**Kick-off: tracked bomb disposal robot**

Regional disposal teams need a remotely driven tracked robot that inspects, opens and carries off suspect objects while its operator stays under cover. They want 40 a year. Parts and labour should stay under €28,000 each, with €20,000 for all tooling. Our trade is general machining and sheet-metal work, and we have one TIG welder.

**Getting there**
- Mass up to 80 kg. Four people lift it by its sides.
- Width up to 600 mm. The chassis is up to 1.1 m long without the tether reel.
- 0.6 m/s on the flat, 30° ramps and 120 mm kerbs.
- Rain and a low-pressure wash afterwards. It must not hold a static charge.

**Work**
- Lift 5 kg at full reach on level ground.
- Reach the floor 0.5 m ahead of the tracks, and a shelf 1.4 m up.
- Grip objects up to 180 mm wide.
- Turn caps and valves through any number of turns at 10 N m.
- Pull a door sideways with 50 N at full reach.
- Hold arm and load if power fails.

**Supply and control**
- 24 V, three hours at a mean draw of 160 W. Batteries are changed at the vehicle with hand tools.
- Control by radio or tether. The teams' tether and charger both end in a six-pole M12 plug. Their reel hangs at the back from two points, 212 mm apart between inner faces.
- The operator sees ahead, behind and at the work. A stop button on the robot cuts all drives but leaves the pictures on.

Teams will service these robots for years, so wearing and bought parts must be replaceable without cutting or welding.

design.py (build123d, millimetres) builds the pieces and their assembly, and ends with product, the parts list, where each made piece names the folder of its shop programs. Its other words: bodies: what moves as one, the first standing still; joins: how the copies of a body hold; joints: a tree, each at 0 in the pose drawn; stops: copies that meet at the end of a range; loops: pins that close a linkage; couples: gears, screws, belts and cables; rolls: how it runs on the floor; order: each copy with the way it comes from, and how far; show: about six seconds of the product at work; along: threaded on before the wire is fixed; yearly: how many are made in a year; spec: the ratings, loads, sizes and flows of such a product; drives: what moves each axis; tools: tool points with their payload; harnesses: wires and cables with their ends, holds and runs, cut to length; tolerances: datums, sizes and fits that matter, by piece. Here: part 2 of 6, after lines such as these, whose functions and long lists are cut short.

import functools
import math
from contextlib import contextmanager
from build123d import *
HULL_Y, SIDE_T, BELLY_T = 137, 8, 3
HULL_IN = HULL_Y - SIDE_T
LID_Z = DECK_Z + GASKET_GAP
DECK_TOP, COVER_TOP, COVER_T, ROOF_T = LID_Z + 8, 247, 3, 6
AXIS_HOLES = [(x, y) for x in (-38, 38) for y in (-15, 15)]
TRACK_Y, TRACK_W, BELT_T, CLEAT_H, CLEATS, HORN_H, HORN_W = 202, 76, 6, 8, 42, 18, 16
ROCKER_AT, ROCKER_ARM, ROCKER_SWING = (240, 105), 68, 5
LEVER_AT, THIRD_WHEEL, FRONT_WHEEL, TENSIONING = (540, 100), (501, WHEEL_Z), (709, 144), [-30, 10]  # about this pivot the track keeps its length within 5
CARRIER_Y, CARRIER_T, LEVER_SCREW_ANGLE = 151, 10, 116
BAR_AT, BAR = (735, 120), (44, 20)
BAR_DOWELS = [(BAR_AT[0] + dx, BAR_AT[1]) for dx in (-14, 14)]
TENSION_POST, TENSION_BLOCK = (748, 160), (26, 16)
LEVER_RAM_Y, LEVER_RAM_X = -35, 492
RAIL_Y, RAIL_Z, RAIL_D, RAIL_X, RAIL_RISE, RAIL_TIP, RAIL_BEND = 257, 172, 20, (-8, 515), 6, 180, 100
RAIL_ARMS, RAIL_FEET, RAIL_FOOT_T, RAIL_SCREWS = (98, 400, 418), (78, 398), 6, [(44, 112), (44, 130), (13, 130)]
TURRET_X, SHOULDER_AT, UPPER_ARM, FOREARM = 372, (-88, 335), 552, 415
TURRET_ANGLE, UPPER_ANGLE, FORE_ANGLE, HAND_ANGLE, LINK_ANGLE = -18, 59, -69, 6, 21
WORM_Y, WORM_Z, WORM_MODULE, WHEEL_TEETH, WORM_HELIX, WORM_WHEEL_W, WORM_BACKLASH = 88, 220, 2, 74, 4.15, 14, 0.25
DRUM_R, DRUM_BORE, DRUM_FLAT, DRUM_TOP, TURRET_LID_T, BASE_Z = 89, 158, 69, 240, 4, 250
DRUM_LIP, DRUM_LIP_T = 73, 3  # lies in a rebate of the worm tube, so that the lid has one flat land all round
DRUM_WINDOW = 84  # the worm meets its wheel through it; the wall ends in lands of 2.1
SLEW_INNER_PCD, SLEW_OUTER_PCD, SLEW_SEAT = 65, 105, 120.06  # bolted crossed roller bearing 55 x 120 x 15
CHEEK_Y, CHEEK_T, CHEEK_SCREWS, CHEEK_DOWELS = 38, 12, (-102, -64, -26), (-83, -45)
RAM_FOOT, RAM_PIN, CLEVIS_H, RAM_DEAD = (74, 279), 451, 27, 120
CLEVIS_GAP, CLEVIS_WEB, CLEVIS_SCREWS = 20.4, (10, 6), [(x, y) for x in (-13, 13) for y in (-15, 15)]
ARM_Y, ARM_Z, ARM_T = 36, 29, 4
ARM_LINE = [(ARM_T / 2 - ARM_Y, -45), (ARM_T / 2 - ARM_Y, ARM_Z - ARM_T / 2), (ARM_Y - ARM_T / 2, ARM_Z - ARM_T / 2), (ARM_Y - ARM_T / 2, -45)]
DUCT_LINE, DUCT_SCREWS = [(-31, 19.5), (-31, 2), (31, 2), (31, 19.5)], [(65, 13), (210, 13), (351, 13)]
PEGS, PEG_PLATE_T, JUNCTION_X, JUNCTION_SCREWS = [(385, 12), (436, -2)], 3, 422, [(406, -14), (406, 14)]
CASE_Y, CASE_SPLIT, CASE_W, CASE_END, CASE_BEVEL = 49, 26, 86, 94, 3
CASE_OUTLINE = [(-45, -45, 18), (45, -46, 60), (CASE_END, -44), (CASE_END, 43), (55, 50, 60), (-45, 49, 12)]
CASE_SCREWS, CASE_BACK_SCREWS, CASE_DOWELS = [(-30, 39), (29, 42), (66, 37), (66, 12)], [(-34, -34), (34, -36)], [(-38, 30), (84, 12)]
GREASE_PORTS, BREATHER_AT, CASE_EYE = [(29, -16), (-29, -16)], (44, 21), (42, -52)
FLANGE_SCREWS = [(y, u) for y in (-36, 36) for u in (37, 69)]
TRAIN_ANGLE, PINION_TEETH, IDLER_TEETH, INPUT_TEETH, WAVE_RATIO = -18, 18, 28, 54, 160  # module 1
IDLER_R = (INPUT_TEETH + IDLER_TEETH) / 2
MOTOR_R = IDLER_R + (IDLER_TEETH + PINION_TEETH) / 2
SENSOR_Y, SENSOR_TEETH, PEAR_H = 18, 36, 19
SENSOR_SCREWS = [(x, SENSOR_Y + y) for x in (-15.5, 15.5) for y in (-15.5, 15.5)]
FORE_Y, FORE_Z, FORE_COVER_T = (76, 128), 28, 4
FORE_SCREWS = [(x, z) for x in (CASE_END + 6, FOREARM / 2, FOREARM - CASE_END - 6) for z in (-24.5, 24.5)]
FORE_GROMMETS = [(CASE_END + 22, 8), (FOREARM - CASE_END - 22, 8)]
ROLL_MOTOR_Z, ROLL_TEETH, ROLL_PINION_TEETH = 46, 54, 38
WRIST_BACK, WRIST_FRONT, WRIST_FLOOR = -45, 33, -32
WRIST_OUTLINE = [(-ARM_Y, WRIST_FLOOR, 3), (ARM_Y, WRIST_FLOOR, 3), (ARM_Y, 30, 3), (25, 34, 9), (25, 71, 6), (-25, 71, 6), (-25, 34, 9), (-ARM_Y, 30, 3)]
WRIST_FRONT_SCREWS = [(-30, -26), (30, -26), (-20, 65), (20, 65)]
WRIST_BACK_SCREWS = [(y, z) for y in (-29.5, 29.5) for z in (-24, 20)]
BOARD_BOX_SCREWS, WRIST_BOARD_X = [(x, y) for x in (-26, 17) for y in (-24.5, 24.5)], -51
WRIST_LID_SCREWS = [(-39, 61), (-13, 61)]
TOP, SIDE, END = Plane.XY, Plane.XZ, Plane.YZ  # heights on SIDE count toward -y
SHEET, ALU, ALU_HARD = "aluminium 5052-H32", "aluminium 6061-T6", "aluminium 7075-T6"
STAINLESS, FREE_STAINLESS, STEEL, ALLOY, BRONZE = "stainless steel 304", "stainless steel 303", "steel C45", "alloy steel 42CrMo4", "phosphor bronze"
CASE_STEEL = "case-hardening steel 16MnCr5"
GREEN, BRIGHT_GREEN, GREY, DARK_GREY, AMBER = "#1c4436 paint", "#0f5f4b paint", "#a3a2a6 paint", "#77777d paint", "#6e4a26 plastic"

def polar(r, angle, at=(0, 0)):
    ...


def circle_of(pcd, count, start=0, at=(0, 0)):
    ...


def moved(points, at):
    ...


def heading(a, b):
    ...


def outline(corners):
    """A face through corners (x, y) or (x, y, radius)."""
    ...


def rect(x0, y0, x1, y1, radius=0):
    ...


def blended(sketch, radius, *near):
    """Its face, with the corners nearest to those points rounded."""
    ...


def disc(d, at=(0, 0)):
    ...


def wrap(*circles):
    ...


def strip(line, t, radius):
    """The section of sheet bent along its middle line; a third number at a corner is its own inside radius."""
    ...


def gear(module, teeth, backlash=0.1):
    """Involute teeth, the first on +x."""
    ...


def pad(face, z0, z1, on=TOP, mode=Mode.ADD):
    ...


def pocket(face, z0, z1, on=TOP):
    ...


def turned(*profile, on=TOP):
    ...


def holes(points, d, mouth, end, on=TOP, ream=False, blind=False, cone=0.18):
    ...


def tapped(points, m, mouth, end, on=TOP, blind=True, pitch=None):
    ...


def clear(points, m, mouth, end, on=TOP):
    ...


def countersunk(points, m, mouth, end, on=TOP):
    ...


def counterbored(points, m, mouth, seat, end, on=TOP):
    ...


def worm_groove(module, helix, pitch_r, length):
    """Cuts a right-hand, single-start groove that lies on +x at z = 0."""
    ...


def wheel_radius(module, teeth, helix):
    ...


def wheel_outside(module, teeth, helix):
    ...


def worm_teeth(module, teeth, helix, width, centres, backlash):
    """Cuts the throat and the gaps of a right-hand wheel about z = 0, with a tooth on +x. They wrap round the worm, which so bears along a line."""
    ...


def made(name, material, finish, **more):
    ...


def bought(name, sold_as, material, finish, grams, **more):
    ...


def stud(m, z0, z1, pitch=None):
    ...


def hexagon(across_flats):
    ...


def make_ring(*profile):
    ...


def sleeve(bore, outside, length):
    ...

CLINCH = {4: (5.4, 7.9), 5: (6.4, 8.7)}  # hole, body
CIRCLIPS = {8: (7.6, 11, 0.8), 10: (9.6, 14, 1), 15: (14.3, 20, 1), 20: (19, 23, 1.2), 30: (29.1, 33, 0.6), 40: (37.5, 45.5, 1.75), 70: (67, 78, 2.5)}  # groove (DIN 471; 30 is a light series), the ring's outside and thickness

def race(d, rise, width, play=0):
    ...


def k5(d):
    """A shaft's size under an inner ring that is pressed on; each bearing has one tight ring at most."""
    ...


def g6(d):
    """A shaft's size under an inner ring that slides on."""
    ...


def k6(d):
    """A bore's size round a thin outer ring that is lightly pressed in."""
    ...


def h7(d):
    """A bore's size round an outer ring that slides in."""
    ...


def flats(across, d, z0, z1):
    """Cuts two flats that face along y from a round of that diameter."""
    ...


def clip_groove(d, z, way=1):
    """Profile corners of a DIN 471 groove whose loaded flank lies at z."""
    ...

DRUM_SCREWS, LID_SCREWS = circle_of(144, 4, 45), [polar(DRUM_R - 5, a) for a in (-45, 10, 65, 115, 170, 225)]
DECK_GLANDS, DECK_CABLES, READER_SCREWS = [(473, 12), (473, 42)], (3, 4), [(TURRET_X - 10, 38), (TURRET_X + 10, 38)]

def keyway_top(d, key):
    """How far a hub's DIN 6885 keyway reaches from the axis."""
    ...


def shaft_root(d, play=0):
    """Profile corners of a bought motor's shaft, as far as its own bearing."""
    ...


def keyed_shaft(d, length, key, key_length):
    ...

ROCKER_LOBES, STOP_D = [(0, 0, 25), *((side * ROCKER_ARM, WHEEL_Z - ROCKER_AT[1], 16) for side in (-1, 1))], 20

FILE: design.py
ROCKER_BACK = heading(ROCKER_LOBES[0], ROCKER_LOBES[2]) + math.degrees(math.acos((ROCKER_LOBES[0][2] - ROCKER_LOBES[2][2]) / math.hypot(*ROCKER_LOBES[2][:2]))) + ROCKER_SWING
STOP_AT = polar(62, ROCKER_BACK - 90, polar(ROCKER_LOBES[0][2] + STOP_D / 2, ROCKER_BACK))
ROCKER_STOPS = moved([(side * STOP_AT[0], STOP_AT[1]) for side in (-1, 1)], ROCKER_AT)


@made("Rocker stop", STEEL, "zinc steel", threads=stud(10, -2.5, -10))
def make_rocker_stop():
    end = CARRIER_Y + CARRIER_T - HULL_Y
    with BuildPart() as stop:
        turned((0, -10), (10, -10, 1), (10, -2.5), (7.8, -2.5), (7.8, 0), (STOP_D + 6, 0), (STOP_D + 6, 10, 0.5), (STOP_D, 10), (STOP_D, end, 0.5), (0, end))
        flats(22, STOP_D + 6, 3, 10)
    return stop.part


@made("Rocker", "structural steel S355", GREEN)
def make_rocker():
    with BuildPart() as rocker:
        pad(wrap(*ROCKER_LOBES), 0, CARRIER_T)
        pocket(disc(30.3), 0, CARRIER_T)
        holes([lobe[:2] for lobe in ROCKER_LOBES[1:]], 12, CARRIER_T, 0, ream=True)
    return rocker.part


ROCKER_TUBE = (144, 235)


@made("Rocker tube", "structural steel S355", GREEN)
def make_rocker_tube():
    length = ROCKER_TUBE[1] - ROCKER_TUBE[0]
    with BuildPart() as tube:
        turned((17, 0, 1.5), (30, 0, 0.5), (30, length, 0.5), (17, length, 1.5))
        holes([(0, 0)], 18, length, 0, ream=True)
    return tube.part


@made("Rocker axle", ALLOY, "zinc steel", threads=stud(12, -8, -24))
def make_rocker_axle():
    with BuildPart() as axle:
        turned((0, -24), (12, -24, 1.2), (12, -8), (9.4, -8), (9.4, -5), (13.97, -5, 0.5), (13.97, 0), (28, 0), (28, 6, 0.5), (16, 6), (16, 99.2, 0.8), (0, 99.2))
        flats(24, 28, 0, 5)  # a spanner holds it against its nut
        tapped([(0, 0)], 8, 99.2, 84)
    return axle.part


@made("Rocker cap", FREE_STAINLESS, "stainless steel", threads=stud(8, -2.5, -13))
def make_rocker_cap():
    with BuildPart() as cap:
        turned((0, -13), (8, -13, 0.8), (8, -2.5), (6.2, -2.5), (6.2, 0), (29, 0), (29, 6, 1), (0, 6))
        for slot in (rect(-16, -1.5, 16, 1.5), rect(-1.5, -16, 1.5, 16)):
            pocket(slot, 4, 6)
    return cap.part


@made("Track lever", ALU_HARD, GREEN)
def make_track_lever():
    with BuildPart() as lever:
        pad(wrap((*THIRD_WHEEL, 22), (*BAR_DOWELS[1], 13), (*TENSION_POST, 14), (*LEVER_AT, 24)), 0, CARRIER_T)
        pocket(Pos(*FRONT_WHEEL) * rect(TENSIONING[0] - 9.05, -7, TENSIONING[1] + 9.05, 7, 3), 0, CARRIER_T)  # tensions the track
        holes([THIRD_WHEEL], 12, CARRIER_T, 0, ream=True)
        holes([LEVER_AT], 20, CARRIER_T, 0, ream=True)
        holes([TENSION_POST], 14, CARRIER_T, 0, ream=True)
        holes(BAR_DOWELS, 8, CARRIER_T, 0, ream=True)
        for face in (0, CARRIER_T):  # either face may lie toward the wheels, where nothing stands proud
            countersunk([BAR_AT], 5, face, CARRIER_T / 2)
        tapped([(0, 0)], 5, 24, 9, Plane((*LEVER_AT, CARRIER_T / 2), z_dir=(*polar(1, LEVER_SCREW_ANGLE), 0)), blind=False)
    return lever.part


LEVER_GROOVE, LEVER_GROOVE_W = 15.4, 3.6


@made("Lever shaft", FREE_STAINLESS, "stainless steel")
def make_lever_shaft():  # ends flush with the levers, whose dog screws stand in its grooves
    face, middle, half = CARRIER_Y + CARRIER_T, CARRIER_Y + CARRIER_T / 2, LEVER_GROOVE_W / 2
    grooves = [corner for z in (-middle, middle) for corner in ((20, z - half), (LEVER_GROOVE, z - half), (LEVER_GROOVE, z + half), (20, z + half))]
    with BuildPart() as shaft:
        turned((0, -face), (20, -face, 0.4), *grooves, (20, face, 0.4), (0, face))
    return shaft.part


@made("Cross tube", ALU, GREEN)
def make_cross_tube():  # keeps the lever shaft's bushes outside the sealed hull
    with BuildPart() as tube:
        turned(*sleeve(24, 28, 2 * HULL_IN))
    return tube.part


@made("Lever spacer", ALU, "aluminium")
def make_lever_spacer():  # faced to suit the welded hull
    with BuildPart() as spacer:
        turned((20.2, 0), (30, 0, 0.5), (30, 12.2, 0.5), (20.2, 12.2))
    return spacer.part


@made("Cross bar", ALU, GREEN)
def make_cross_bar():
    with BuildPart() as bar:
        Box(BAR[0], 2 * CARRIER_Y, BAR[1])
        for side in (-1, 1):
            tapped([(0, 0)], 5, side * CARRIER_Y, side * (CARRIER_Y - 12), SIDE)
            holes([(x - BAR_AT[0], 0) for x, _ in BAR_DOWELS], 8, side * CARRIER_Y, side * (CARRIER_Y - 20), SIDE, ream=True, blind=True)  # the dowels take the actuator's twist
        clear(moved(CLEVIS_SCREWS, (0, LEVER_RAM_Y)), 5, -BAR[1] / 2, BAR[1] / 2)
    return bar.part


@made("Clevis", ALU_HARD, GREY)
def make_clevis():
    with BuildPart() as clevis:
        pad(outline([(-20, 0), (20, 0), (20, 12, 3), (8, CLEVIS_H + 11, 8), (-8, CLEVIS_H + 11, 8), (-20, 12, 3)]), -20, 20, SIDE)
        pocket(rect(-21, -CLEVIS_GAP / 2, 21, CLEVIS_GAP / 2), CLEVIS_WEB[1], 40)
        for side in (-1, 1):
            pocket(rect(side * CLEVIS_WEB[0], -CLEVIS_GAP / 2, side * 30, CLEVIS_GAP / 2, 6), 0, CLEVIS_WEB[1])  # lets the rod dip by 35 degrees
        holes([(0, CLEVIS_H)], 10, 20, -20, SIDE, ream=True)
        tapped(CLEVIS_SCREWS, 5, 0, 11)
    return clevis.part


def headed_pin(d, grip):
    """A pin with a press seat under its head, which bears on z = 0; its circlip groove lies a grip further down."""
    groove, _, t = CIRCLIPS[d]
    shank, flank = d - 0.04, -grip - t - 0.1
    with BuildPart() as pin:
        turned((0, -grip - 3), (shank, -grip - 3, 0.5), (shank, flank), (groove, flank), (groove, -grip), (shank, -grip), (shank, -5), (d + 0.03, -4.5), (d + 0.03, 0), (d + 6, 0), (d + 6, 1.5, 0.3), (d + 1, 1.5), (d + 1, 3.5, 0.8), (0, 3.5))
    return pin.part


@made("Actuator pin", ALLOY, "zinc steel")
def make_actuator_pin():
    return headed_pin(10, 40)


@made("Side rail", STAINLESS, "stainless steel")
def make_side_rail():
    with BuildPart() as rail:
        with BuildLine(SIDE):
            straight = Line((RAIL_X[0], 0), (RAIL_X[1], 0))
            bend = JernArc(straight @ 1, straight % 1, RAIL_BEND, RAIL_RISE)
            PolarLine(bend @ 1, RAIL_TIP, direction=bend % 1)
        with BuildSketch(END.offset(RAIL_X[0])):
            Circle(RAIL_D / 2)
            Circle(RAIL_D / 2 - 2, mode=Mode.SUBTRACT)
        sweep()
    return rail.part


@made("Rail arm", STAINLESS, "#4a4642 paint")
def make_rail_arm():
    """It dips under the horns and rises 8 outside the track's edge, which comes down beside it with the lever."""
    top, foot, inner = RAIL_Z - RAIL_D / 2 + 3, HULL_Y + RAIL_FOOT_T, TRACK_Y + TRACK_W / 2 + 8
    with BuildPart() as arm:
        pad(outline([(foot, 94), (168, 94, 20), (182, 84, 20), (inner + 6, 84, 24), (RAIL_Y + 10, top), (inner, top), (inner, 106, 18), (182, 106, 14), (160, 136, 8), (foot, 136)]), 0, 4)
        pocket(disc(RAIL_D, (RAIL_Y, RAIL_Z)), 0, 4)
    return arm.part


@made("Rail insert", STAINLESS, "stainless steel")
def make_rail_insert():  # closes the rail's tail, and takes a handle
    with BuildPart() as insert:
        turned((0, -20), (RAIL_D - 4.2, -20, 1), (RAIL_D - 4.2, 0), (RAIL_D + 1, 0, 0.3), (RAIL_D + 1, 6, 1), (0, 6))
        tapped([(0, 0)], 10, 6, -10)
    return insert.part


@made("Rail foot", STAINLESS, "#4a4642 paint")
def make_rail_foot():
    with BuildPart() as foot:
        pad(rect(-4, 92, 56, 142, 4), 0, RAIL_FOOT_T)
        clear(RAIL_SCREWS, 6, RAIL_FOOT_T, 0)
    return foot.part


def actuator_housing(stroke):
    """The rear pin lies along y at the origin; the rod points to +z, and the motor lies at -x."""
    top = RAM_DEAD + stroke - 28
    with BuildPart() as housing:
        pad(wrap((0, 0, 10), (0, 28, 10)), -10, 10, SIDE)
        pad(rect(-56, -19, 18, 19, 9), 27, 58)
        pocket(rect(-60, -22, 22, 22) - rect(-55.4, -18.4, 17.4, 18.4, 8.4), 36, 37)
        pad(rect(-17, -15, 17, 15, 6), 58, top)
        turned((0, 58), (35, 58), (35, 136, 2), (0, 136), on=Plane((-37, 0, 0)))
        pocket(disc(20.1), 60, top)
        pocket(disc(10.05), -10, 10, SIDE)
    return housing.part


def actuator_rod(stroke):
    with BuildPart() as rod:
        turned((0, 60 - RAM_DEAD - stroke), (20, 60 - RAM_DEAD - stroke), (20, 10, 2), (0, 10))
        pocket(disc(10.05), -11, 11, SIDE)
    return rod.part


RAM = "electric linear actuator 24 V, 2500 N at 7 mm/s and 3 A, 12 mm/s unloaded, self-locking, end switches, potentiometer, stroke "


@bought("Shoulder actuator", RAM + "200", "aluminium and zinc", GREY, 1150)
def make_shoulder_actuator():
    return actuator_housing(200)


@bought("Shoulder actuator rod", RAM + "200", "stainless steel", "chrome", 350)
def make_shoulder_actuator_rod():
    return actuator_rod(200)


@bought("Lever actuator", RAM + "100", "aluminium and zinc", GREY, 1000)
def make_lever_actuator():
    return actuator_housing(100)


@bought("Lever actuator rod", RAM + "100", "stainless steel", "chrome", 220)
def make_lever_actuator_rod():
    return actuator_rod(100)


# ---------------------------------------------------------------- turret

def drum_outline(flat):
    return (disc(2 * DRUM_R) & rect(-DRUM_R - 1, -flat, DRUM_R + 1, DRUM_R + 1)).faces()[0]


@made("Turret drum", ALU, DARK_GREY)
def make_turret_drum():
    with BuildPart() as drum:
        pad(drum_outline(DRUM_FLAT), DECK_TOP, DRUM_TOP)
        pad(drum_outline(DRUM_LIP), DRUM_TOP - DRUM_LIP_T, DRUM_TOP)
        pocket(disc(SLEW_SEAT), DECK_TOP, DRUM_TOP)  # finished after welding
        pocket(disc(DRUM_BORE), WORM_Z - 10, DRUM_TOP)
        chamfer(drum.edges().filter_by(GeomType.CIRCLE).group_by(SortBy.RADIUS)[0].sort_by(Axis.Z)[-1], 1)
        pocket(rect(-DRUM_WINDOW / 2, -DRUM_R, DRUM_WINDOW / 2, 0), WORM_Z - 10, DRUM_TOP)
        tapped(DRUM_SCREWS, 6, DECK_TOP, DECK_TOP + 10)
        tapped(LID_SCREWS, 4, DRUM_TOP, DRUM_TOP - 9)
    return drum.part


@made("Turret lid", ALU, DARK_GREY)
def make_turret_lid():
    """Its rim laps drum and worm tube by 10, at the corners of the drum's window by 5, and its spigot centres the shaft seal."""
    top, spigot = TURRET_LID_T, DRUM_BORE - 0.2
    with BuildPart() as lid:
        turned((84, top - 9, 0.5), (spigot, top - 9, 1), (spigot, 0), (2 * DRUM_R, 0), (2 * DRUM_R, top, 0.4), (100, top, 0.5), (100, top - 7), (84, top - 7))
        countersunk(LID_SCREWS, 4, top, 0)
    return lid.part


WORM_TUBE, WORM_BEARINGS, ADAPTER_SCREWS = (-100, 86), (-57, 46), circle_of(52, 4, 45)
WORM_FLANGE_D, WORM_FLANGE_W = 62, 52


def square_flange(z0, z1):
    half = WORM_FLANGE_W / 2
    pocket(disc(2 * WORM_FLANGE_D) - rect(-half, -half, half, half), z0, z1)


@made("Worm tube", ALU, "aluminium")
def make_worm_tube():
    """Along z, with the worm wheel toward +x."""
    (back, front), flange, land = WORM_TUBE, WORM_FLANGE_D, WORM_Z - DRUM_TOP
    with BuildPart() as tube:
        turned((32, back, 0.5), (44, back, 1), (44, back + 14), (50, back + 14, 1), (50, 24), (flange, 24), (flange, 33), (50, 33), (50, front - 12), (flange, front - 12), (flange, front),
               (h7(35), front, 0.5), (h7(35), WORM_BEARINGS[0]), (30, WORM_BEARINGS[0]), (30, back + 9), (32, back + 9))
        square_flange(back, front)
        for flat, floor in ((DRUM_FLAT, 30), (DRUM_LIP, land + DRUM_LIP_T)):
            pocket(outline([(WORM_Y - flat, -59, 6.5), (30, -69), (30, 69), (WORM_Y - flat, 59, 6.5)]), -30, floor, SIDE)
        pocket(disc(2 * DRUM_R + 2, (WORM_Y, 0)), -30, land, SIDE)
        pocket(disc(DRUM_BORE, (WORM_Y, 0)), -30, 10, SIDE)
        tapped(ADAPTER_SCREWS, 3, front, front - 7)
    return tube.part


@made("Worm tube plug", ALU, "aluminium")
def make_worm_tube_plug():
    with BuildPart() as plug:
        turned((0, -8), (32.09, -8, 0.8), (32.09, 0), (38, 0), (38, 4, 1), (0, 4))
    return plug.part


@made("Motor adapter", ALU, "aluminium")
def make_motor_adapter():
    """Its sleeve holds the worm's front bearing."""
    reach = WORM_BEARINGS[1] + 11 - WORM_TUBE[1]
    with BuildPart() as adapter:
        turned((31, reach), (34.95, reach, 0.5), (34.95, 0), (WORM_FLANGE_D, 0), (WORM_FLANGE_D, 8, 0.5), (16, 8, 0.3), (16, 2), (31, 2))
        square_flange(0, 8)
        clear(ADAPTER_SCREWS, 3, 8, 0)
        clear(circle_of(24, 4, 45), 3, 8, 2)
    return adapter.part


def gear_motor(d, length, boss, shaft, screws):
    """The mounting face lies on z = 0, and the motor runs down from it."""
    seam = -round(0.7 * length)
    with BuildPart() as motor:
        turned((0, -length), (d, -length, 1.5), (d, seam - 1), (d - 1, seam - 1), (d - 1, seam), (d, seam), (d, 0, 0.5), (boss - 0.05, 0), (boss - 0.05, 2), (shaft + 0.1, 2), *shaft_root(shaft + 0.1, 0.03)[::-1])
        tapped(screws, 3, 0, -7)
    return motor.part


def tanged_shaft(d, length, tang):
    with BuildPart() as shaft:
        turned(*shaft_root(d), (d, length, 0.4), (0, length))
        for side in (-1, 1):
            pocket(rect(-d, side * (tang / 2 - 0.03), d, side * d), length - 7, length)
    return shaft.part


TURRET_MOTOR = "planetary gear motor 40 mm, 24 V, 72 W, 125 rpm, 4 N m"


@bought("Turret motor", TURRET_MOTOR, "steel", DARK_GREY, 680)
def make_turret_motor():
    return gear_motor(40, 92, 16, 8, circle_of(24, 4, 45))


@bought("Turret motor shaft", TURRET_MOTOR, "steel", "steel", 14)
def make_turret_motor_shaft():
    return tanged_shaft(8, 24, 4)


@made("Turret worm", ALLOY, "steel")
def make_turret_worm():
    pitch_r = WORM_Y - wheel_radius(WORM_MODULE, WHEEL_TEETH, WORM_HELIX)
    tip, (back, front) = round(2 * (pitch_r + WORM_MODULE), 1), WORM_BEARINGS
    with BuildPart() as worm:
        turned((0, back), (k5(15), back, 0.8), (k5(15), back + 11), (20, back + 11), (20, -20), (tip, -20), (tip, 20), (20, 20), (20, front), (k5(15), front), (k5(15), 76, 0.8), (0, 76))
        pocket(rect(-8, -2, 8, 2), 69, 76)
        worm_groove(WORM_MODULE, WORM_HELIX, pitch_r, 40)
    return worm.part


TURRET_GEARING = WORM_MODULE, WHEEL_TEETH, WORM_HELIX, WORM_WHEEL_W, WORM_Y, WORM_BACKLASH


@made("Worm wheel", BRONZE, "bronze")
def make_worm_wheel():  # throated: 280 MPa on one tooth at 80 N m
    outside, half = wheel_outside(*TURRET_GEARING[:3]), WORM_WHEEL_W / 2
    with BuildPart() as wheel:
        turned((55, -12, 0.5), (76, -12), (76, -half), (outside, -half), (outside, half), (130, half), (130, -2), (55, -2, 0.5))
        worm_teeth(*TURRET_GEARING)
        clear(circle_of(SLEW_INNER_PCD, 8, 22.5 + TURRET_ANGLE), 5, -2, -12)
    return wheel.part


SLEW_SCREWS = circle_of(SLEW_INNER_PCD, 8, 22.5)


@made("Turret spindle", ALU_HARD, "aluminium")
def make_turret_spindle():
    with BuildPart() as spindle:
        turned((30, 174, 1), (39.95, 174, 0.5), (39.95, 183), (44, 183), (44, 194), (54.97, 194, 0.8), (54.97, WORM_Z - 2), (80, WORM_Z - 2), (80, BASE_Z, 1), (44.95, BASE_Z), (44.95, BASE_Z + 3, 0.5), (30, BASE_Z + 3, 1))
        clear(SLEW_SCREWS, 5, BASE_Z, WORM_Z - 2)
    return spindle.part


SLEW_BEARING = "slewing ring bearing RU85 with crossed rollers, bore 55, outside 120, static 29.5 kN"


@bought("Slewing bearing outer ring", SLEW_BEARING, "bearing steel", "ground steel", 631)
def make_slewing_bearing_outer_ring():
    with BuildPart() as ring:
        turned((120, 0, 0.6), *race(85.2, 6, 15, 0.03), (120, 15, 0.6))
        counterbored(circle_of(SLEW_OUTER_PCD, 8), 5, 15, 9.6, 0)
    return ring.part


@bought("Slewing bearing inner ring", SLEW_BEARING, "bearing steel", "ground steel", 369)
def make_slewing_bearing_inner_ring():
    with BuildPart() as ring:
        turned((55, 0, 0.6), *race(84.8, 6, 15), (55, 15, 0.6))
        tapped(SLEW_SCREWS, 5, 15, 0, blind=False)
    return ring.part


@bought("Encoder ring", "magnetic encoder ring 54, bore 40, absolute", "steel", "blackened steel", 50)
def make_encoder_ring():
    return make_ring(*sleeve(40, 54, 8))


@bought("Encoder reader", "magnetic encoder reader 3.3 V, absolute, PWM output", "zinc", "black plastic", 20)
def make_encoder_reader():
    with BuildPart() as reader:
        pad(rect(TURRET_X - 15, 27.6, TURRET_X + 15, 43, 1), LID_Z - 10, LID_Z)
        clear(READER_SCREWS, 3, LID_Z - 10, LID_Z)
    return reader.part


BASE_TOP, BASE_OUTLET_Z, TURRET_GLAND, DRIVE_CAMERA_AT, DRIVE_CAMERA_SCREWS = 290, 268, (-6, 0), (60, 330), [(31, 270), (31, 283)]


@made("Turret base", ALU, DARK_GREY)
def make_turret_base():
    outer = CHEEK_Y + CHEEK_T + 1
    with BuildPart() as base:
        pad(rect(-114, -outer, -12, outer, 3), BASE_Z, BASE_Z + 8)
        pad(outline([(-40, -37, 14), (-11.5, -37, 5), (-6, -42), (42, -42, 6), (42, 42, 6), (-6, 42), (-11.5, 37, 5), (-40, 37, 14)]), BASE_Z, BASE_TOP)
        pad(rect(-14, -42, 0, 42), BASE_Z, BASE_Z + 8)
        pad(outline([(40, BASE_Z), (60, BASE_Z), (88, 266, 6), (88, BASE_TOP, 8), (40, BASE_TOP)]), -20, 20, SIDE)
        pocket(rect(58, -10.2, 100, 10.2, 5), BASE_Z, BASE_TOP)
        for side in (-1, 1):
            pocket(rect(46, 260, 64, 283, 4.5), side * 14, side * 20, SIDE)
        pocket(disc(45), BASE_Z, BASE_Z + 4)
        pocket(disc(34), BASE_Z, BASE_TOP - 8)
        tapped([TURRET_GLAND], 16, BASE_TOP, BASE_TOP - 8, blind=False, pitch=1.5)
        counterbored(SLEW_SCREWS, 5, BASE_TOP, 266, BASE_Z)
        countersunk([(x, side * (CHEEK_Y + CHEEK_T / 2)) for x in CHEEK_SCREWS for side in (-1, 1)], 5, BASE_Z, BASE_Z + 8)
        holes([(x, side * (CHEEK_Y + CHEEK_T / 2)) for x in CHEEK_DOWELS for side in (-1, 1)], 5, BASE_Z, BASE_Z + 8, ream=True)
        for side in (-1, 1):
            holes([(0, BASE_OUTLET_Z)], 5, side * 42, side * 16, SIDE)
        holes([RAM_FOOT], 10, 20, -20, SIDE, ream=True)
        tapped(DRIVE_CAMERA_SCREWS, 4, -42, -33, SIDE)
    return base.part


SHOULDER_CAP_SCREWS, SHOULDER_COVER_SCREWS = circle_of(72, 5, 100), circle_of(58, 4, 55)


@made("Shoulder cheek", ALU, DARK_GREY)
def make_shoulder_cheek():
    x, z = SHOULDER_AT
    with BuildPart() as cheek:
        crown = [(*polar(48, angle, SHOULDER_AT), 12) for angle in (28, 100, 172)]
        pad(outline([(-114, BASE_Z + 8), (-12, BASE_Z + 8), (-12, 290, 4), (x + 42, z - 22, 8), *crown, (-114, z - 35, 8)]), -CHEEK_T / 2, CHEEK_T / 2)
        pocket(disc(47, SHOULDER_AT), -CHEEK_T / 2, CHEEK_T / 2)
        tapped(moved(SHOULDER_CAP_SCREWS, SHOULDER_AT), 4, CHEEK_T / 2, -CHEEK_T / 2, blind=False)
        tapped([(x, 0) for x in CHEEK_SCREWS], 5, -BASE_Z - 8, -BASE_Z - 22, SIDE)
        holes([(x, 0) for x in CHEEK_DOWELS], 5, -BASE_Z - 8, -BASE_Z - 17, SIDE, ream=True, blind=True)  # the dowels line up both bearing seats
    return cheek.part


POT_TAGS, POT_WAY, POT_HOLE, SHOULDER_LEAD = (0, -11, 9), (0, -13.2), 10.2, (0, 9)


@made("Shoulder cap", ALU, GREY)
def make_shoulder_cap():
    with BuildPart() as cap:
        pad(outline([(*p, 8) for p in circle_of(90, 5, 100)]), 0, 8)
        pocket(disc(47.05), 0, 3.5)
        pocket(disc(40), 0, 4.5)
        clear(SHOULDER_CAP_SCREWS, 4, 8, 0)
        tapped(SHOULDER_COVER_SCREWS, 3, 8, 0, blind=False)
        holes([(0, 0)], POT_HOLE, 8, 4.5)
    return cap.part


@made("Shoulder cover", ALU, GREY)
def make_shoulder_cover():
    with BuildPart() as cover:
        pad(outline([(*p, 6) for p in circle_of(70, 4, 55)]), 0, 3)
        pad(blended(disc(40) + rect(-15, -24, 15, 22, 5), 5, *((x, y) for x in (-15, 15) for y in (-13, 13))), 3, 19)
        pocket(rect(-12.5, -21.5, 12.5, 19.5, 4.5), 0, 16.5)
        clear(SHOULDER_COVER_SCREWS, 3, 3, 0)
        holes([SHOULDER_LEAD], 6, 24, 20, SIDE)
    return cover.part


POT = "sealed potentiometer 22 mm, 5k, 340 degrees, bush M10 x 0.75, tags at its side"


@bought("Potentiometer", POT, "aluminium", "black plastic", 16, threads=stud(10, 0, -6, 0.75))
def make_potentiometer():
    return make_ring((6.1, -6), (10, -6), (10, 0), (22, 0), (22, 13, 0.5), (0, 13), (0, 6), (6.1, 6))


@bought("Potentiometer shaft", POT, "stainless steel", "steel", 5)
def make_potentiometer_shaft():
    return make_ring((0, -18), (6, -18, 0.4), (6, 6), (0, 6))


@bought("Potentiometer nut", "serrated panel nut M10 x 0.75, 13 across flats", "brass", "chrome", 1)
def make_potentiometer_nut():
    with BuildPart() as ring:
        pad(hexagon(13), 0, 2)
        tapped([(0, 0)], 10, 2, 0, blind=False, pitch=0.75)
    return ring.part


DOG_GROOVE = 21


@made("Shoulder shaft", STEEL, "steel")
def make_shoulder_shaft():
    with BuildPart() as shaft:
        turned((0, -53), (g6(25), -53, 1), (g6(25), -2.2), (DOG_GROOVE, -2.2), (DOG_GROOVE, 2.2), (g6(25), 2.2), (g6(25), 53, 1), (18, 53), (18, 51), (0, 51))
        holes([(0, 0)], 6.1, 51, 38, blind=True, cone=0.3)
    return shaft.part


@made("Drive camera housing", ALU, GREEN)
def make_drive_camera_housing():
    y, z = DRIVE_CAMERA_AT
    with BuildPart() as housing:
        pad(disc(42, DRIVE_CAMERA_AT), 37, 70, END)
        pad(blended(disc(42, DRIVE_CAMERA_AT) + outline([(42, 263), (50, 263), (50, 292, 9), (y + 8, z - 15), (42, z)]), 8, (y + 3, z - 21), (42, z - 11)), 25, 37, END)
        pocket(disc(19.1, DRIVE_CAMERA_AT), 40, 70, END)
        holes([DRIVE_CAMERA_AT], 8, 25, 40, END)
        clear(DRIVE_CAMERA_SCREWS, 4, -50, -42, SIDE)
    return housing.part


@bought("Bullet camera", "sealed bullet camera 19 mm with LED ring, 12 V, 1.5 W, composite video", "aluminium", "black plastic", 25)
def make_bullet_camera():
    return make_ring((0, -30), (19, -30, 0.5), (19, 0), (22, 0), (22, 4, 0.8), (12, 4), (10, 2), (0, 2))


# ---------------------------------------------------------------- upper arm

DRIVE_SCREWS, DRIVE_PAD, DRIVE_SPIGOT, CLAMP_PLATE_T = [(x, y) for x in (-24, 24) for y in (-9.5, 0, 9.5)], (-29, -19, 29, 19, 9), 31, 4
BLOCK_SCREWS, ELBOW_BLOCK_SCREWS = [(-21, 0), (21, 0)], [(-13, -13), (13, 13)]


@made("Upper arm", SHEET, BRIGHT_GREEN)
def make_upper_arm():
    inner, tip = ARM_Y - ARM_T, UPPER_ARM + 30
    with BuildPart() as arm:
        pad(strip(ARM_LINE, ARM_T, 5), -30, tip, END)
        pad(outline([(-30, ARM_Z + 1), (-30, -ARM_Z, 24), (130, -ARM_Z, 2), (130, -45, 2), (144, -45, 2), (144, -ARM_Z, 2), (tip, -ARM_Z, 24), (tip, ARM_Z + 1)]), -ARM_Y, ARM_Y, SIDE, Mode.INTERSECT)
        pocket(disc(25.4), -ARM_Y, ARM_Y, SIDE)
        pocket(disc(DRIVE_SPIGOT + 0.4, (UPPER_ARM, 0)), inner, ARM_Y, SIDE)
        pocket(disc(25.4, (UPPER_ARM, 0)), -ARM_Y, -inner, SIDE)
        pocket(disc(16, (JUNCTION_X, 0)), ARM_Z - ARM_T, ARM_Z)
        for side in (-1, 1):
            countersunk(BLOCK_SCREWS, 5, side * ARM_Y, side * inner, SIDE)
            clear(DUCT_SCREWS, 4, side * ARM_Y, side * inner, SIDE)
            clear(moved(DRIVE_SCREWS, (UPPER_ARM, 0)), 5, side * ARM_Y, side * inner, SIDE)
        countersunk(moved(ELBOW_BLOCK_SCREWS, (UPPER_ARM, 0)), 4, -ARM_Y, -inner, SIDE)
        clear(PEGS, 6, ARM_Y, inner, SIDE)
        holes([(0, 0)], 7, ARM_Z, ARM_Z - ARM_T)  # for the set screw's key
        countersunk(moved(CLEVIS_SCREWS, (RAM_PIN, 0)), 5, ARM_Z, ARM_Z - ARM_T)
        tapped(JUNCTION_SCREWS, 4, ARM_Z, ARM_Z - ARM_T, blind=False)
    return arm.part


DUCT_TIES, DUCT_OUTLET, ARM_CABLE = (140, 250, 358), 182, 5.5


@made("Cable duct", SHEET, BRIGHT_GREEN)
def make_cable_duct():
    with BuildPart() as duct:
        pad(strip(DUCT_LINE, 2, 2.5), 52, 368, END)
        pocket(disc(8, (DUCT_OUTLET, 0)), 1, 3)
        pocket(rect(40, -22, 128, 22, 8), 1, 3)
        holes([(x, y) for x in DUCT_TIES for y in (-6, 6)], 4, 3, 1)
        for side in (-1, 1):
            holes(DUCT_SCREWS, CLINCH[4][0], side * (ARM_Y - ARM_T), side * (ARM_Y - ARM_T - 2), SIDE)
    return duct.part


@made("Arm block", ALU, "aluminium")
def make_arm_block():
    half = ARM_Y - ARM_T
    with BuildPart() as block:
        pad(rect(-27, -19, 27, 19, 6), -half, half)
        holes([(0, 0)], 25, half, -half, ream=True)
        for side in (-1, 1):
            tapped(BLOCK_SCREWS, 5, side * half, side * (half - 12))
        tapped([(0, 0)], 6, -19, -11, SIDE, blind=False)
    return block.part

@made("Elbow block", ALU, "aluminium")
def make_elbow_block():
    half = ARM_Y - ARM_T
    with BuildPart() as block:
        pad(rect(*DRIVE_PAD), -half, half)
        holes([(0, 0)], 25, half, -half)
        clear(DRIVE_SCREWS, 5, half, -half)
        tapped(ELBOW_BLOCK_SCREWS, 4, -half, 9 - half)
    return block.part


@made("Clamp plate", STAINLESS, "stainless steel")
def make_clamp_plate():  # spreads the load of the drive flange's bolts; the elbow's plug passes through it
    with BuildPart() as plate:
        pad(rect(*DRIVE_PAD), 0, CLAMP_PLATE_T)
        pocket(disc(22), 0, CLAMP_PLATE_T)
        clear(DRIVE_SCREWS, 5, CLAMP_PLATE_T, 0)
    return plate.part


@made("Peg plate", SHEET, BRIGHT_GREEN)
def make_peg_plate():
    with BuildPart() as plate:
        pad(outline([(-20, -20, 5), (20, -20, 5), (10, 8, 7), (-10, 8, 7)]), 0, PEG_PLATE_T)
        clear([(0, 0)], 6, PEG_PLATE_T, 0)
    return plate.part


@made("Tool peg", ALU, BRIGHT_GREEN, threads=stud(6, -2, -15))
def make_tool_peg():
    with BuildPart() as peg:
        turned((0, -15), (6, -15, 0.6), (6, -2), (4.6, -2), (4.6, 0), (14, 0), (14, 32, 1), (0, 32))
    return peg.part


JUNCTION_Z, JUNCTION_END, JUNCTION_SIDE_SCREW = ARM_Z + 15, 449, (426, ARM_Z + 18)
SOCKET_SCREWS = circle_of(28, 4, 45)  # M17 flange socket


@made("Junction box", ALU, GREEN)
def make_junction_box():
    with BuildPart() as box:
        pad(outline([(400, ARM_Z), (JUNCTION_END, ARM_Z), (JUNCTION_END, ARM_Z + 29, 1), (418, ARM_Z + 29, 3), (400, ARM_Z + 12, 3)]), -20, 20, SIDE)
        pocket(rect(414, -9, JUNCTION_END - 8, 9, 4.5), ARM_Z, ARM_Z + 23)
        holes([(0, JUNCTION_Z)], 14, JUNCTION_END, JUNCTION_END - 10, END)
        tapped(moved(SOCKET_SCREWS, (0, JUNCTION_Z)), 3, JUNCTION_END, JUNCTION_END - 5.5, END)
        tapped([JUNCTION_SIDE_SCREW], 3, 20, 13, SIDE)
        counterbored(JUNCTION_SCREWS, 4, ARM_Z + 24, ARM_Z + 8, ARM_Z)
    return box.part


@bought("Elbow socket", "M17 flange socket, 8 pins, 14 A, IP67", "zinc", "zinc steel", 20, threads=stud(17, 4, 14, 1))
def make_elbow_socket():
    with BuildPart() as socket:
        turned((0, -6), (13.8, -6), (13.8, 0), (17, 0), (17, 14, 0.5), (0, 14))
        pad(rect(-12.8, -12.8, 12.8, 12.8, 3), 0, 2)
        clear(SOCKET_SCREWS, 3, 2, 0)
    return socket.part


@bought("Elbow plug", "M17 cable plug, 8 pins, 14 A, IP67", "zinc", "zinc steel", 45, threads=[{**thread, "male": False} for thread in stud(17, 4, 14, 1)])
def make_elbow_plug():
    return make_ring((17, 4), (21, 4, 0.5), (21, 18, 0.5), (18, 18), (18, 21), (20, 21), (20, 38), (15, 42), (15, 52, 1.5), (0, 52), (0, 14), (17, 14))


# ---------------------------------------------------------------- elbow and wrist gear cases

IDLER_AT, MOTOR_AT = polar(IDLER_R, TRAIN_ANGLE), polar(MOTOR_R, TRAIN_ANGLE)
MOTOR_SCREWS, SPLINE_SCREWS, CUP_SCREWS = circle_of(28, 4, 45), circle_of(75, 12, TRAIN_ANGLE + 15), circle_of(30, 8)
SPLINE_D, SPLINE_Z, CUP_Z, TAIL_BEARING_Z = 85, (27, 37), (55, 59), 68  # strain wave component set, size 25
MOTOR_LEAD_AT = (-9, 58)
LIGHTENING = [(45, 8, 7), (61, 8, 7), (61, 45, 7), (36, 45, 7), (36, 29, 7)]


def handed(points, hand):
    return [(hand * p[0], *p[1:]) for p in points]


def gear_case(hand):
    """hand is 1 at the elbow, and -1 for its mirror image at the wrist."""
    (x, y), = handed([MOTOR_AT], hand)
    with BuildPart() as case:
        pad(outline(handed(CASE_OUTLINE, hand)[::hand]), CASE_SPLIT, CASE_W)
        chamfer(case.edges().group_by(Axis.Z)[-1], CASE_BEVEL)
        pocket(rect(hand * 74, -50, hand * 100, 55), CASE_W - CASE_BEVEL, CASE_W)
        pocket(rect(x - 20, y - 20, x + 20, y + 20, 9), SPLINE_Z[1] + 2, CASE_W)
        pocket(disc(37, (x, y)), CASE_SPLIT + 4, CASE_W)
        for d, floor in ((SPLINE_D, SPLINE_Z[1]), (67, CUP_Z[1] + 2), (44, TAIL_BEARING_Z), (h7(42), TAIL_BEARING_Z + 12), (37, TAIL_BEARING_Z + 13), (14, CASE_W)):  # spline seat, cup, flange, bearing
            pocket(disc(d), CASE_SPLIT, floor)
        pocket(disc(18, (x, y)), CASE_SPLIT, CASE_SPLIT + 4)
        pocket(outline(handed(LIGHTENING, hand)[::hand]), CASE_SPLIT, CASE_W - 6)
        holes(handed([(80, 25)], hand), 15, CASE_SPLIT, CASE_W - 9, blind=True)
        countersunk(moved(MOTOR_SCREWS, (x, y)), 3, CASE_SPLIT, CASE_SPLIT + 4)
        tapped(handed(SPLINE_SCREWS, hand), 4, SPLINE_Z[1], SPLINE_Z[1] + 11.5)
        counterbored(handed(CASE_SCREWS, hand), 4, CASE_W, CASE_SPLIT + 51, CASE_SPLIT)
        tapped(handed(CASE_BACK_SCREWS, hand), 4, CASE_SPLIT, CASE_SPLIT + 10)
        holes(handed(CASE_DOWELS, hand), 4, CASE_SPLIT, CASE_SPLIT + 6, ream=True, blind=True)
        countersunk(GREASE_PORTS, 4, CASE_W, CASE_W - 2.5)
        tapped(GREASE_PORTS, 4, CASE_W, CASE_W - 11.5)
        holes(GREASE_PORTS, 3.3, CASE_W, CUP_Z[1], blind=True)
        tapped(handed([BREATHER_AT], hand), 5, CASE_W, CASE_W - 6, blind=False)
        tapped(SENSOR_SCREWS[::2], 3, CASE_W, TAIL_BEARING_Z + 13, blind=False)
        tapped(SENSOR_SCREWS[1::2], 3, CASE_W, CASE_W - 6)
        tapped(FLANGE_SCREWS, 5, hand * CASE_END, hand * (CASE_END - 11), END)
        holes([MOTOR_LEAD_AT], 8, hand * CASE_END, hand * (CASE_END - 17), END)
    return case.part


def gear_cover(hand):
    idler, motor, locating, clocking = handed([IDLER_AT, MOTOR_AT, *CASE_DOWELS], hand)
    with BuildPart() as cover:
        pad(outline(handed(CASE_OUTLINE, hand)[::hand]), 0, CASE_SPLIT)
        if hand > 0:  # lashing eye
            pad(blended(outline(CASE_OUTLINE) + wrap((*CASE_EYE, 7), (CASE_EYE[0], 0, 7)), 4.5, *moved([(-7, 6), (7, 6)], CASE_EYE)), CASE_SPLIT - 10, CASE_SPLIT)
            holes([CASE_EYE], 6, CASE_SPLIT, CASE_SPLIT - 10)
        for room in (disc(60), disc(36, idler), disc(26, motor)):
            pocket(room, 14.5, CASE_SPLIT)
        for room in (disc(SPLINE_D), wrap((0, 0, 4), (*handed([BREATHER_AT], hand)[0], 4))):
            pocket(room, 22.5, CASE_SPLIT)
        for room in (LIGHTENING, [(71, 18, 7), (90, 18, 7), (90, 40, 7), (71, 42, 7)], [(52, -39, 7), (90, -39, 7), (90, 3, 7), (52, 3, 7)]):
            pocket(outline(handed(room, hand)[::hand]), 3, CASE_SPLIT)
        pocket(disc(h7(47)), 2, CASE_SPLIT)
        pocket(disc(38), 0, 2)
        holes([idler], 8, 14.5, 5.5, ream=True, blind=True)
        holes([locating], 4, CASE_SPLIT, CASE_SPLIT - 7, ream=True, blind=True)
        pocket(wrap(*((*polar(play, heading(locating, clocking), clocking), 2.01) for play in (-1, 1))), CASE_SPLIT - 7, CASE_SPLIT)  # the second dowel only clocks the cover, in a slot toward the first
        tapped(handed(CASE_SCREWS, hand), 4, CASE_SPLIT, CASE_SPLIT - 10)
        counterbored(handed(CASE_BACK_SCREWS, hand), 4, 0, 4.5, CASE_SPLIT)
    return cover.part


@made("Elbow case", ALU, GREY)
def make_elbow_case():
    return gear_case(1)


@made("Wrist case", ALU, GREY)
def make_wrist_case():
    return gear_case(-1)


@made("Elbow gear cover", ALU, GREY)
def make_elbow_gear_cover():
    return gear_cover(1)


@made("Wrist gear cover", ALU, GREY)
def make_wrist_gear_cover():
    return gear_cover(-1)


@bought("Breather", "sintered bronze breather plug M5", "bronze", "bronze", 2, threads=stud(5, 0, -5))
def make_breather():
    with BuildPart() as breather:
        turned((0, -5), (5, -5, 0.5), (5, 0), (7.6, 0), (7.6, 3.5, 0.8), (0, 3.5))
        pad(hexagon(8), 0, 2.5)
    return breather.part


SHAFT_HEXAGON, FLANGE_FACE, NUT_SEAT, HUB_END, WAVE_CLIP_Z = 17, ARM_Y - CASE_Y, -8, 14, SPLINE_Z[1] + 1


@made("Joint shaft", CASE_STEEL, "steel", threads=stud(15, NUT_SEAT + 0.5, NUT_SEAT - 5.5, 1))
def make_joint_shaft():  # its nut draws the drive flange onto the tight hexagon, up to the shoulder
    d, end, cup, tail = k5(20), NUT_SEAT - 5.5, CUP_Z[1], TAIL_BEARING_Z
    with BuildPart() as shaft:
        turned((8, end, 0.8), (15, end, 0.6), (15, NUT_SEAT + 0.5), (13.4, NUT_SEAT + 0.5), (13.4, NUT_SEAT + 2.5), (19.4, NUT_SEAT + 2.5, 1.2), (19.4, HUB_END), (d, HUB_END), *clip_groove(d, WAVE_CLIP_Z),
               (d, cup), (40, cup), (40, tail - 1, 0.5), (24, tail - 1), (24, tail), (d, tail), (d, tail + 12, 0.5), (11.95, tail + 12), (11.95, 91, 0.4), (8, 91, 0.8))
        pocket(disc(24) - hexagon(SHAFT_HEXAGON + 0.03), NUT_SEAT, HUB_END)
        tapped(CUP_SCREWS, 5, tail - 1, cup, blind=False)
    return shaft.part


@made("Drive flange", STEEL, "zinc steel")
def make_drive_flange():  # its hub runs in the gear cover's bearing, where a ring holds it captive
    bore, spigot, tip = SHAFT_HEXAGON - 0.2, DRIVE_SPIGOT - 0.05, FLANGE_FACE - 3
    with BuildPart() as flange:
        turned((26, tip, 0.5), (spigot, tip, 0.5), (spigot, FLANGE_FACE), (62, FLANGE_FACE, 0.5), (62, -1, 1), (34, -1), (34, 2), (k5(30), 2), *clip_groove(k5(30), 11), (k5(30), HUB_END, 0.4),
               (bore, HUB_END), (bore, NUT_SEAT), (26, NUT_SEAT))
        pocket(hexagon(SHAFT_HEXAGON), NUT_SEAT, HUB_END)
        tapped(DRIVE_SCREWS, 5, FLANGE_FACE, -1, blind=False)
    return flange.part


@bought("Shaft nut", "slotted shaft nut DIN 981 KM2, M15 x 1, with locking patch", "steel", "zinc steel", 10, threads=[{**thread, "male": False} for thread in stud(15, 0, 5, 1)])
def make_shaft_nut():
    with BuildPart() as ring:
        turned((15, 0), (25, 0), (25, 5, 1), (15, 5))
        pocket(Sketch([Rot(0, 0, 90 * k) * rect(10.5, -2, 13, 2) for k in range(4)]), 0, 5)
    return ring.part


WAVE_SET = "strain wave reducer, cup component set 25, 160 to 1, 67 N m, wave generator bored 28, boss for 8 x M5"  # 108 N m on average, 176 N m repeated peak
WAVE_DOWEL = (17.25, 0)


@bought("Circular spline", WAVE_SET, "cast iron", "grey steel", 210)
def make_circular_spline():
    near, far = SPLINE_Z
    with BuildPart() as ring:
        turned((63.7, near), (SPLINE_D, near, 0.5), (SPLINE_D, far, 0.5), (63.7, far))
        clear(SPLINE_SCREWS, 4, near, far)
    return ring.part


@bought("Flexspline", WAVE_SET, "alloy steel", "bright steel", 84)
def make_flexspline():
    near, far = CUP_Z
    with BuildPart() as cup:
        turned((61.7, SPLINE_Z[0]), (63.3, SPLINE_Z[0]), (63.3, far - 0.5, 1.5), (40, far - 0.5), (40, far), (20.02, far), (20.02, near), (40, near), (40, far - 1.3), (61.7, far - 1.3, 1.2))
        clear(CUP_SCREWS, 5, near, far)
    return cup.part


@bought("Wave generator", WAVE_SET, "bearing steel", "bright steel", 126)
def make_wave_generator():
    near, far = SPLINE_Z
    with BuildPart() as cam:
        turned((28, near), (46, near), (46, near + 2), (56, near + 2), (56, near), (61.3, near), (61.3, far, 0.4), (28, far))
        holes([WAVE_DOWEL], 2.1, near, near + 4, blind=True)
    return cam.part


NEEDLE_SEAT = 25.97  # needle bearing HK2012
INPUT_HUB = [(39, 23), (39, SPLINE_Z[0]), (27.96, SPLINE_Z[0]), (27.96, SPLINE_Z[1], 0.5), (20.5, SPLINE_Z[1]), (20.5, 28.5), (NEEDLE_SEAT, 27)]


@made("Input gear", STEEL, "steel")
def make_input_gear():
    with BuildPart() as wheel:
        pad(gear(1, INPUT_TEETH), 15, 23)
        pocket(disc(NEEDLE_SEAT), 15, 23)
        turned((NEEDLE_SEAT, 23), *INPUT_HUB)
        holes([WAVE_DOWEL], 2, 27, 22, ream=True, blind=True)
    return wheel.part


IDLER_Z, IDLER_BOSS = (14.7, 22.4, 25.8), 12  # the teeth pass under the spline's screw heads


@made("Idler gear", BRONZE, "bronze")
def make_idler_gear():
    face, back, top = IDLER_Z
    with BuildPart() as wheel:
        pad(gear(1, IDLER_TEETH), face, back)
        pad(disc(IDLER_BOSS), back, top)
        pocket(disc(8.05), face, top)
    return wheel.part


def keyed_pinion(teeth, width, bore, key):
    with BuildPart() as pinion:
        pad(gear(1, teeth), 0, width)
        pocket(disc(bore), 0, width)
        pocket(rect(0, -key / 2, keyway_top(bore, key), key / 2), 0, width)
    return pinion.part


@made("Joint pinion", ALLOY, "steel")
def make_joint_pinion():
    return keyed_pinion(PINION_TEETH, 11, 8, 2)


JOINT_MOTOR = "planetary gear motor 36 mm, 24 V, 60 W, 960 rpm, 0.4 N m, spring brake"


@bought("Joint motor", JOINT_MOTOR, "steel", GREY, 390)
def make_joint_motor():
    return gear_motor(36, 102, 18, 8, MOTOR_SCREWS)


@bought("Joint motor shaft", JOINT_MOTOR, "steel", "steel", 10)
def make_joint_motor_shaft():
    return keyed_shaft(8, 15, 2, 9)


def sensor_gear(bore):
    with BuildPart() as wheel:
        pad(gear(0.5, SENSOR_TEETH, 0.05), 0, 4)
        pocket(disc(bore), 0, 4)
    return wheel.part


@made("Shaft gear", "brass C360", "brass")
def make_shaft_gear():
    return sensor_gear(12)


@made("Sensor gear", "brass C360", "brass")
def make_sensor_gear():
    return sensor_gear(6.05)


PEAR_CABLE = (10, 11.5)


@made("Sensor housing", ALU, "#8f8e8c paint")
def make_sensor_housing():
    with BuildPart() as housing:
        pad(outline([(-22, -26, 21), (22, -26, 21), (22, 39, 7), (-22, 39, 7)]), 0, PEAR_H)
        pocket(wrap((0, -6, 12), (0, SENSOR_Y, 12)), 0, PEAR_H - 3)
        holes([(0, SENSOR_Y)], POT_HOLE, PEAR_H, PEAR_H - 3)
        holes(moved([POT_WAY], (0, SENSOR_Y)), 3.5, PEAR_H, PEAR_H - 3)  # the wires pass beside the potentiometer
        clear(SENSOR_SCREWS, 3, PEAR_H, 0)
        holes([PEAR_CABLE], 6, 22, -22, END)
    return housing.part


@made("Sensor cap", ALU, GREY)
def make_sensor_cap():
    with BuildPart() as cap:
        pad(rect(-20, SENSOR_Y - 20, 20, SENSOR_Y + 20, 5), 0, 2)
        pad(disc(33, (0, SENSOR_Y)), 2, 20)
        pocket(disc(30, (0, SENSOR_Y)), 0, 17)
        clear(SENSOR_SCREWS, 3, 2, 0)
    return cap.part


# ---------------------------------------------------------------- forearm

FORE_BOARD_Y = FORE_Y[0] + 8


@made("Forearm", ALU, GREEN)
def make_forearm():
    near, far = CASE_END, FOREARM - CASE_END
    middle = sum(FORE_Y) / 2
    with BuildPart() as arm:
        pad(rect(near, -43, far, 43), *FORE_Y, SIDE)
        for side in (-1, 1):
            pocket(rect(near + 6, side * FORE_Z, far - 6, side * 50, 3.2), *FORE_Y, SIDE)
        for end, way in ((near, 1), (far, -1)):
            pad(outline([(end + way * 6, -43), (end + way * 36, -FORE_Z), (end + way * 36, FORE_Z), (end + way * 6, 43)][::way]), middle - 9, middle + 9, SIDE)
        pocket(rect(near + 10, -21, far - 10, 21, 7), FORE_BOARD_Y, FORE_Y[1], SIDE)
        bosses = moved(AXIS_HOLES, (FOREARM / 2, 0))
        first, last = bosses[0][0], bosses[-1][0]
        for x0, x1, z in ((near + 10, first - 3.5, 21), (first + 3.5, last - 3.5, 21), (last + 3.5, far - 10, 21), (near + 10, far - 10, 11)):  # leaves the board's bosses
            pocket(rect(x0, -z, x1, z, 7), FORE_Y[0] + 4, FORE_BOARD_Y, SIDE)
        tapped(bosses, 3, FORE_BOARD_Y, FORE_BOARD_Y - 5.5, SIDE)
        tapped(FORE_SCREWS, 3, FORE_Y[1], FORE_Y[1] - 7, SIDE)
        for end, way in ((near, 1), (far, -1)):
            clear([(-CASE_Y - u, z) for z, u in FLANGE_SCREWS], 5, end, end + way * 6, END)
            holes([(-CASE_Y - MOTOR_LEAD_AT[1], MOTOR_LEAD_AT[0])], 8, end, end + way * 12, END)
    return arm.part


@made("Forearm cover", ALU, GREEN)
def make_forearm_cover():
    with BuildPart() as cover:
        pad(rect(CASE_END + 0.5, -FORE_Z - 0.5, FOREARM - CASE_END - 0.5, FORE_Z + 0.5, 2), 0, FORE_COVER_T)
        for x, z in FORE_SCREWS:
            pocket(wrap((x, z, 6), (x, 1.5 * z, 14)), 2, FORE_COVER_T)
        clear(FORE_SCREWS, 3, 2, 0)
        holes(FORE_GROMMETS, 8, FORE_COVER_T, 0)
    return cover.part


# ---------------------------------------------------------------- wrist

ROLL_MOTOR_X, ROLL_GEAR_X, WRIST_TAIL = 17, 21, -98
ROLL_SHAFT, ROLL_SHAFT_KEY, INDEX_X, INDEX_SEAT = 12, 4, -51, 18.8
ROLL_SEATS = h7(52), k6(52)  # 6808, front and back; the front one slides in, as the flange's bolts narrow its seat
SPIGOT_FLOOR, WIRE_ROOM_SETBACK = 28, 4  # the wires turn in a room under the flange's spigot, which stops short of the front bearing's seat
WRIST_WAY, ROLL_LEAD, SLIP_RING_SCREWS, ROLL_KEY = (-27.5, -13), (-84, 18), [(-7, 0), (7, 0)], (0, ROLL_GEAR_X + 6)


@made("Wrist housing", ALU, GREY)
def make_wrist_housing():
    motor = (0, ROLL_MOTOR_Z)
    with BuildPart() as housing:
        pad(outline(WRIST_OUTLINE), WRIST_BACK, WRIST_FRONT, END)
        pocket(disc(41), WRIST_BACK, WRIST_FRONT, END)
        for front, back, depth in ((46, 46, 7.5), (*ROLL_SEATS, 7)):
            pocket(disc(back), WRIST_BACK, WRIST_BACK + depth, END)
            pocket(disc(front), ROLL_GEAR_X - depth, WRIST_FRONT, END)
        pocket(disc(58), ROLL_GEAR_X, WRIST_FRONT, END)
        pocket(disc(43, motor), ROLL_GEAR_X, WRIST_FRONT, END)
        pocket(disc(37, motor), WRIST_BACK, ROLL_MOTOR_X, END)
        pocket(disc(18, motor), ROLL_MOTOR_X, ROLL_GEAR_X, END)
        countersunk(moved(MOTOR_SCREWS, motor), 3, ROLL_GEAR_X, ROLL_MOTOR_X, END)
        tapped(WRIST_FRONT_SCREWS, 4, WRIST_FRONT, WRIST_FRONT - 8, END)
        tapped(WRIST_BACK_SCREWS, 4, WRIST_BACK, WRIST_BACK + 8, END)
        pocket(disc(DRIVE_SPIGOT), SPIGOT_FLOOR, ARM_Y, SIDE)
        pocket(disc(DRIVE_SPIGOT) & disc(DRIVE_SPIGOT, (-WIRE_ROOM_SETBACK, 0)), 22.5, SPIGOT_FLOOR, SIDE)
        clear([(z, x) for x, z in DRIVE_SCREWS], 5, ARM_Y, -ARM_Y, SIDE)
        holes([WRIST_WAY], 6, WRIST_BACK, 0, END, blind=True)  # cable way
        tapped(BOARD_BOX_SCREWS, 3, WRIST_FLOOR, WRIST_FLOOR + 6)
        tapped(WRIST_LID_SCREWS, 3, 25, 19, SIDE)
        holes([(-26, 50)], 12, 25, 14, SIDE)
    return housing.part


@made("Wrist lid", SHEET, "aluminium")
def make_wrist_lid():
    with BuildPart() as lid:
        pad(outline([(-44, 40, 2), (-16, 40, 2), (-7, 65, 2), (-44, 65, 2)]), 0, 2)
        clear(WRIST_LID_SCREWS, 3, 2, 0)
    return lid.part


@made("Wrist front plate", ALU, GREY)
def make_wrist_front_plate():
    with BuildPart() as plate:
        pad(outline(WRIST_OUTLINE), 0, 5)
        pocket(disc(46), 0, 5)
        pocket(disc(52), 1, 5)
        clear(WRIST_FRONT_SCREWS, 4, 5, 0)
    return plate.part


SLIP_RING_OUTLINE, SLIP_RING_LID_T = [(-34, WRIST_FLOOR), (34, WRIST_FLOOR), (34, 27, 4), (-34, 27, 4)], 5


@made("Slip ring lid", ALU, GREY)
def make_slip_ring_lid():
    """The slip ring is screwed to its spigot."""
    with BuildPart() as lid:
        pad(outline(SLIP_RING_OUTLINE), -SLIP_RING_LID_T, 0)
        pad(disc(25.9), -SLIP_RING_LID_T - 3, 3)
        clear(WRIST_BACK_SCREWS, 4, 0, -SLIP_RING_LID_T)
        countersunk(SLIP_RING_SCREWS, 3, -SLIP_RING_LID_T - 3, 3)
    return lid.part


@made("Slip ring box", ALU, GREY)
def make_slip_ring_box():
    with BuildPart() as box:
        pad(outline(SLIP_RING_OUTLINE), WRIST_TAIL, WRIST_BACK, END)
        pocket(disc(26), WRIST_TAIL, WRIST_TAIL + 3, END)
        pocket(rect(-25, -45, 25, 24.5, 7), WRIST_TAIL + 3, WRIST_BACK, END)
        pocket(rect(-32, WRIST_WAY[1] - 5, 0, WRIST_WAY[1] + 5, 3.5), WRIST_BACK - 14, WRIST_BACK, END)
        clear(WRIST_BACK_SCREWS, 4, WRIST_BACK, WRIST_TAIL, END)
        holes([ROLL_LEAD], 6, 27, 23)
    return box.part


BOX_FLOOR, WRIST_BOARD_Z = -48, -42


@made("Board box", ALU, GREEN)
def make_board_box():
    bosses = moved(AXIS_HOLES, (WRIST_BOARD_X, 0))
    with BuildPart() as box:
        pad(rect(WRIST_TAIL, -34, 22, 34, 5), BOX_FLOOR, WRIST_FLOOR)
        pocket(rect(WRIST_TAIL + 3, -21, 14, 21, 3.5), WRIST_BOARD_Z, WRIST_FLOOR)
        pocket(rect(-12, -32, 4, 0, 3.5), WRIST_BOARD_Z, WRIST_FLOOR)
        for x, y in ((34.5, 21), (44, 11)):  # leaves the board's bosses
            pocket(rect(WRIST_BOARD_X - x, -y, WRIST_BOARD_X + x, y, 3.5), BOX_FLOOR + 2, WRIST_BOARD_Z)
        tapped(bosses, 3, WRIST_BOARD_Z, BOX_FLOOR, blind=False)
        clear(BOARD_BOX_SCREWS, 3, WRIST_FLOOR, BOX_FLOOR)
    return box.part


ROLL_MOTOR = "planetary gear motor 36 mm, 24 V, 30 W, 14 rpm, 11 N m, two-channel Hall encoder, spring brake"


@bought("Roll motor", ROLL_MOTOR, "steel", "#8a8c90 paint", 580)
def make_roll_motor():
    body = gear_motor(36, 135, 18, ROLL_SHAFT, MOTOR_SCREWS)
    with BuildPart() as motor:
        add(body)
        pad(disc(8, (ROLL_LEAD[1], ROLL_LEAD[0] - ROLL_MOTOR_X)), -3, 6, SIDE)  # the potted outlet of its leads
    return motor.part


@bought("Roll motor shaft", ROLL_MOTOR, "steel", "steel", 25)
def make_roll_motor_shaft():
    return keyed_shaft(ROLL_SHAFT, 15.5, ROLL_SHAFT_KEY, 10)


@made("Roll pinion", ALLOY, "steel")
def make_roll_pinion():
    return keyed_pinion(ROLL_PINION_TEETH, 11.5, ROLL_SHAFT, ROLL_SHAFT_KEY)


@made("Roll gear", ALLOY, "steel")
def make_roll_gear():
    with BuildPart() as wheel:
        pad(gear(1, ROLL_TEETH), 0, 10)
        pocket(disc(42), 0, 10)
        pocket(rect(0, -2, 23.2, 2), 0, 10)  # keyway 4
    return wheel.part


PALM_X, PALM_FLANGE_SCREWS = 46, [polar(25, way + turn) for way in (0, 180) for turn in (-20, 20)]
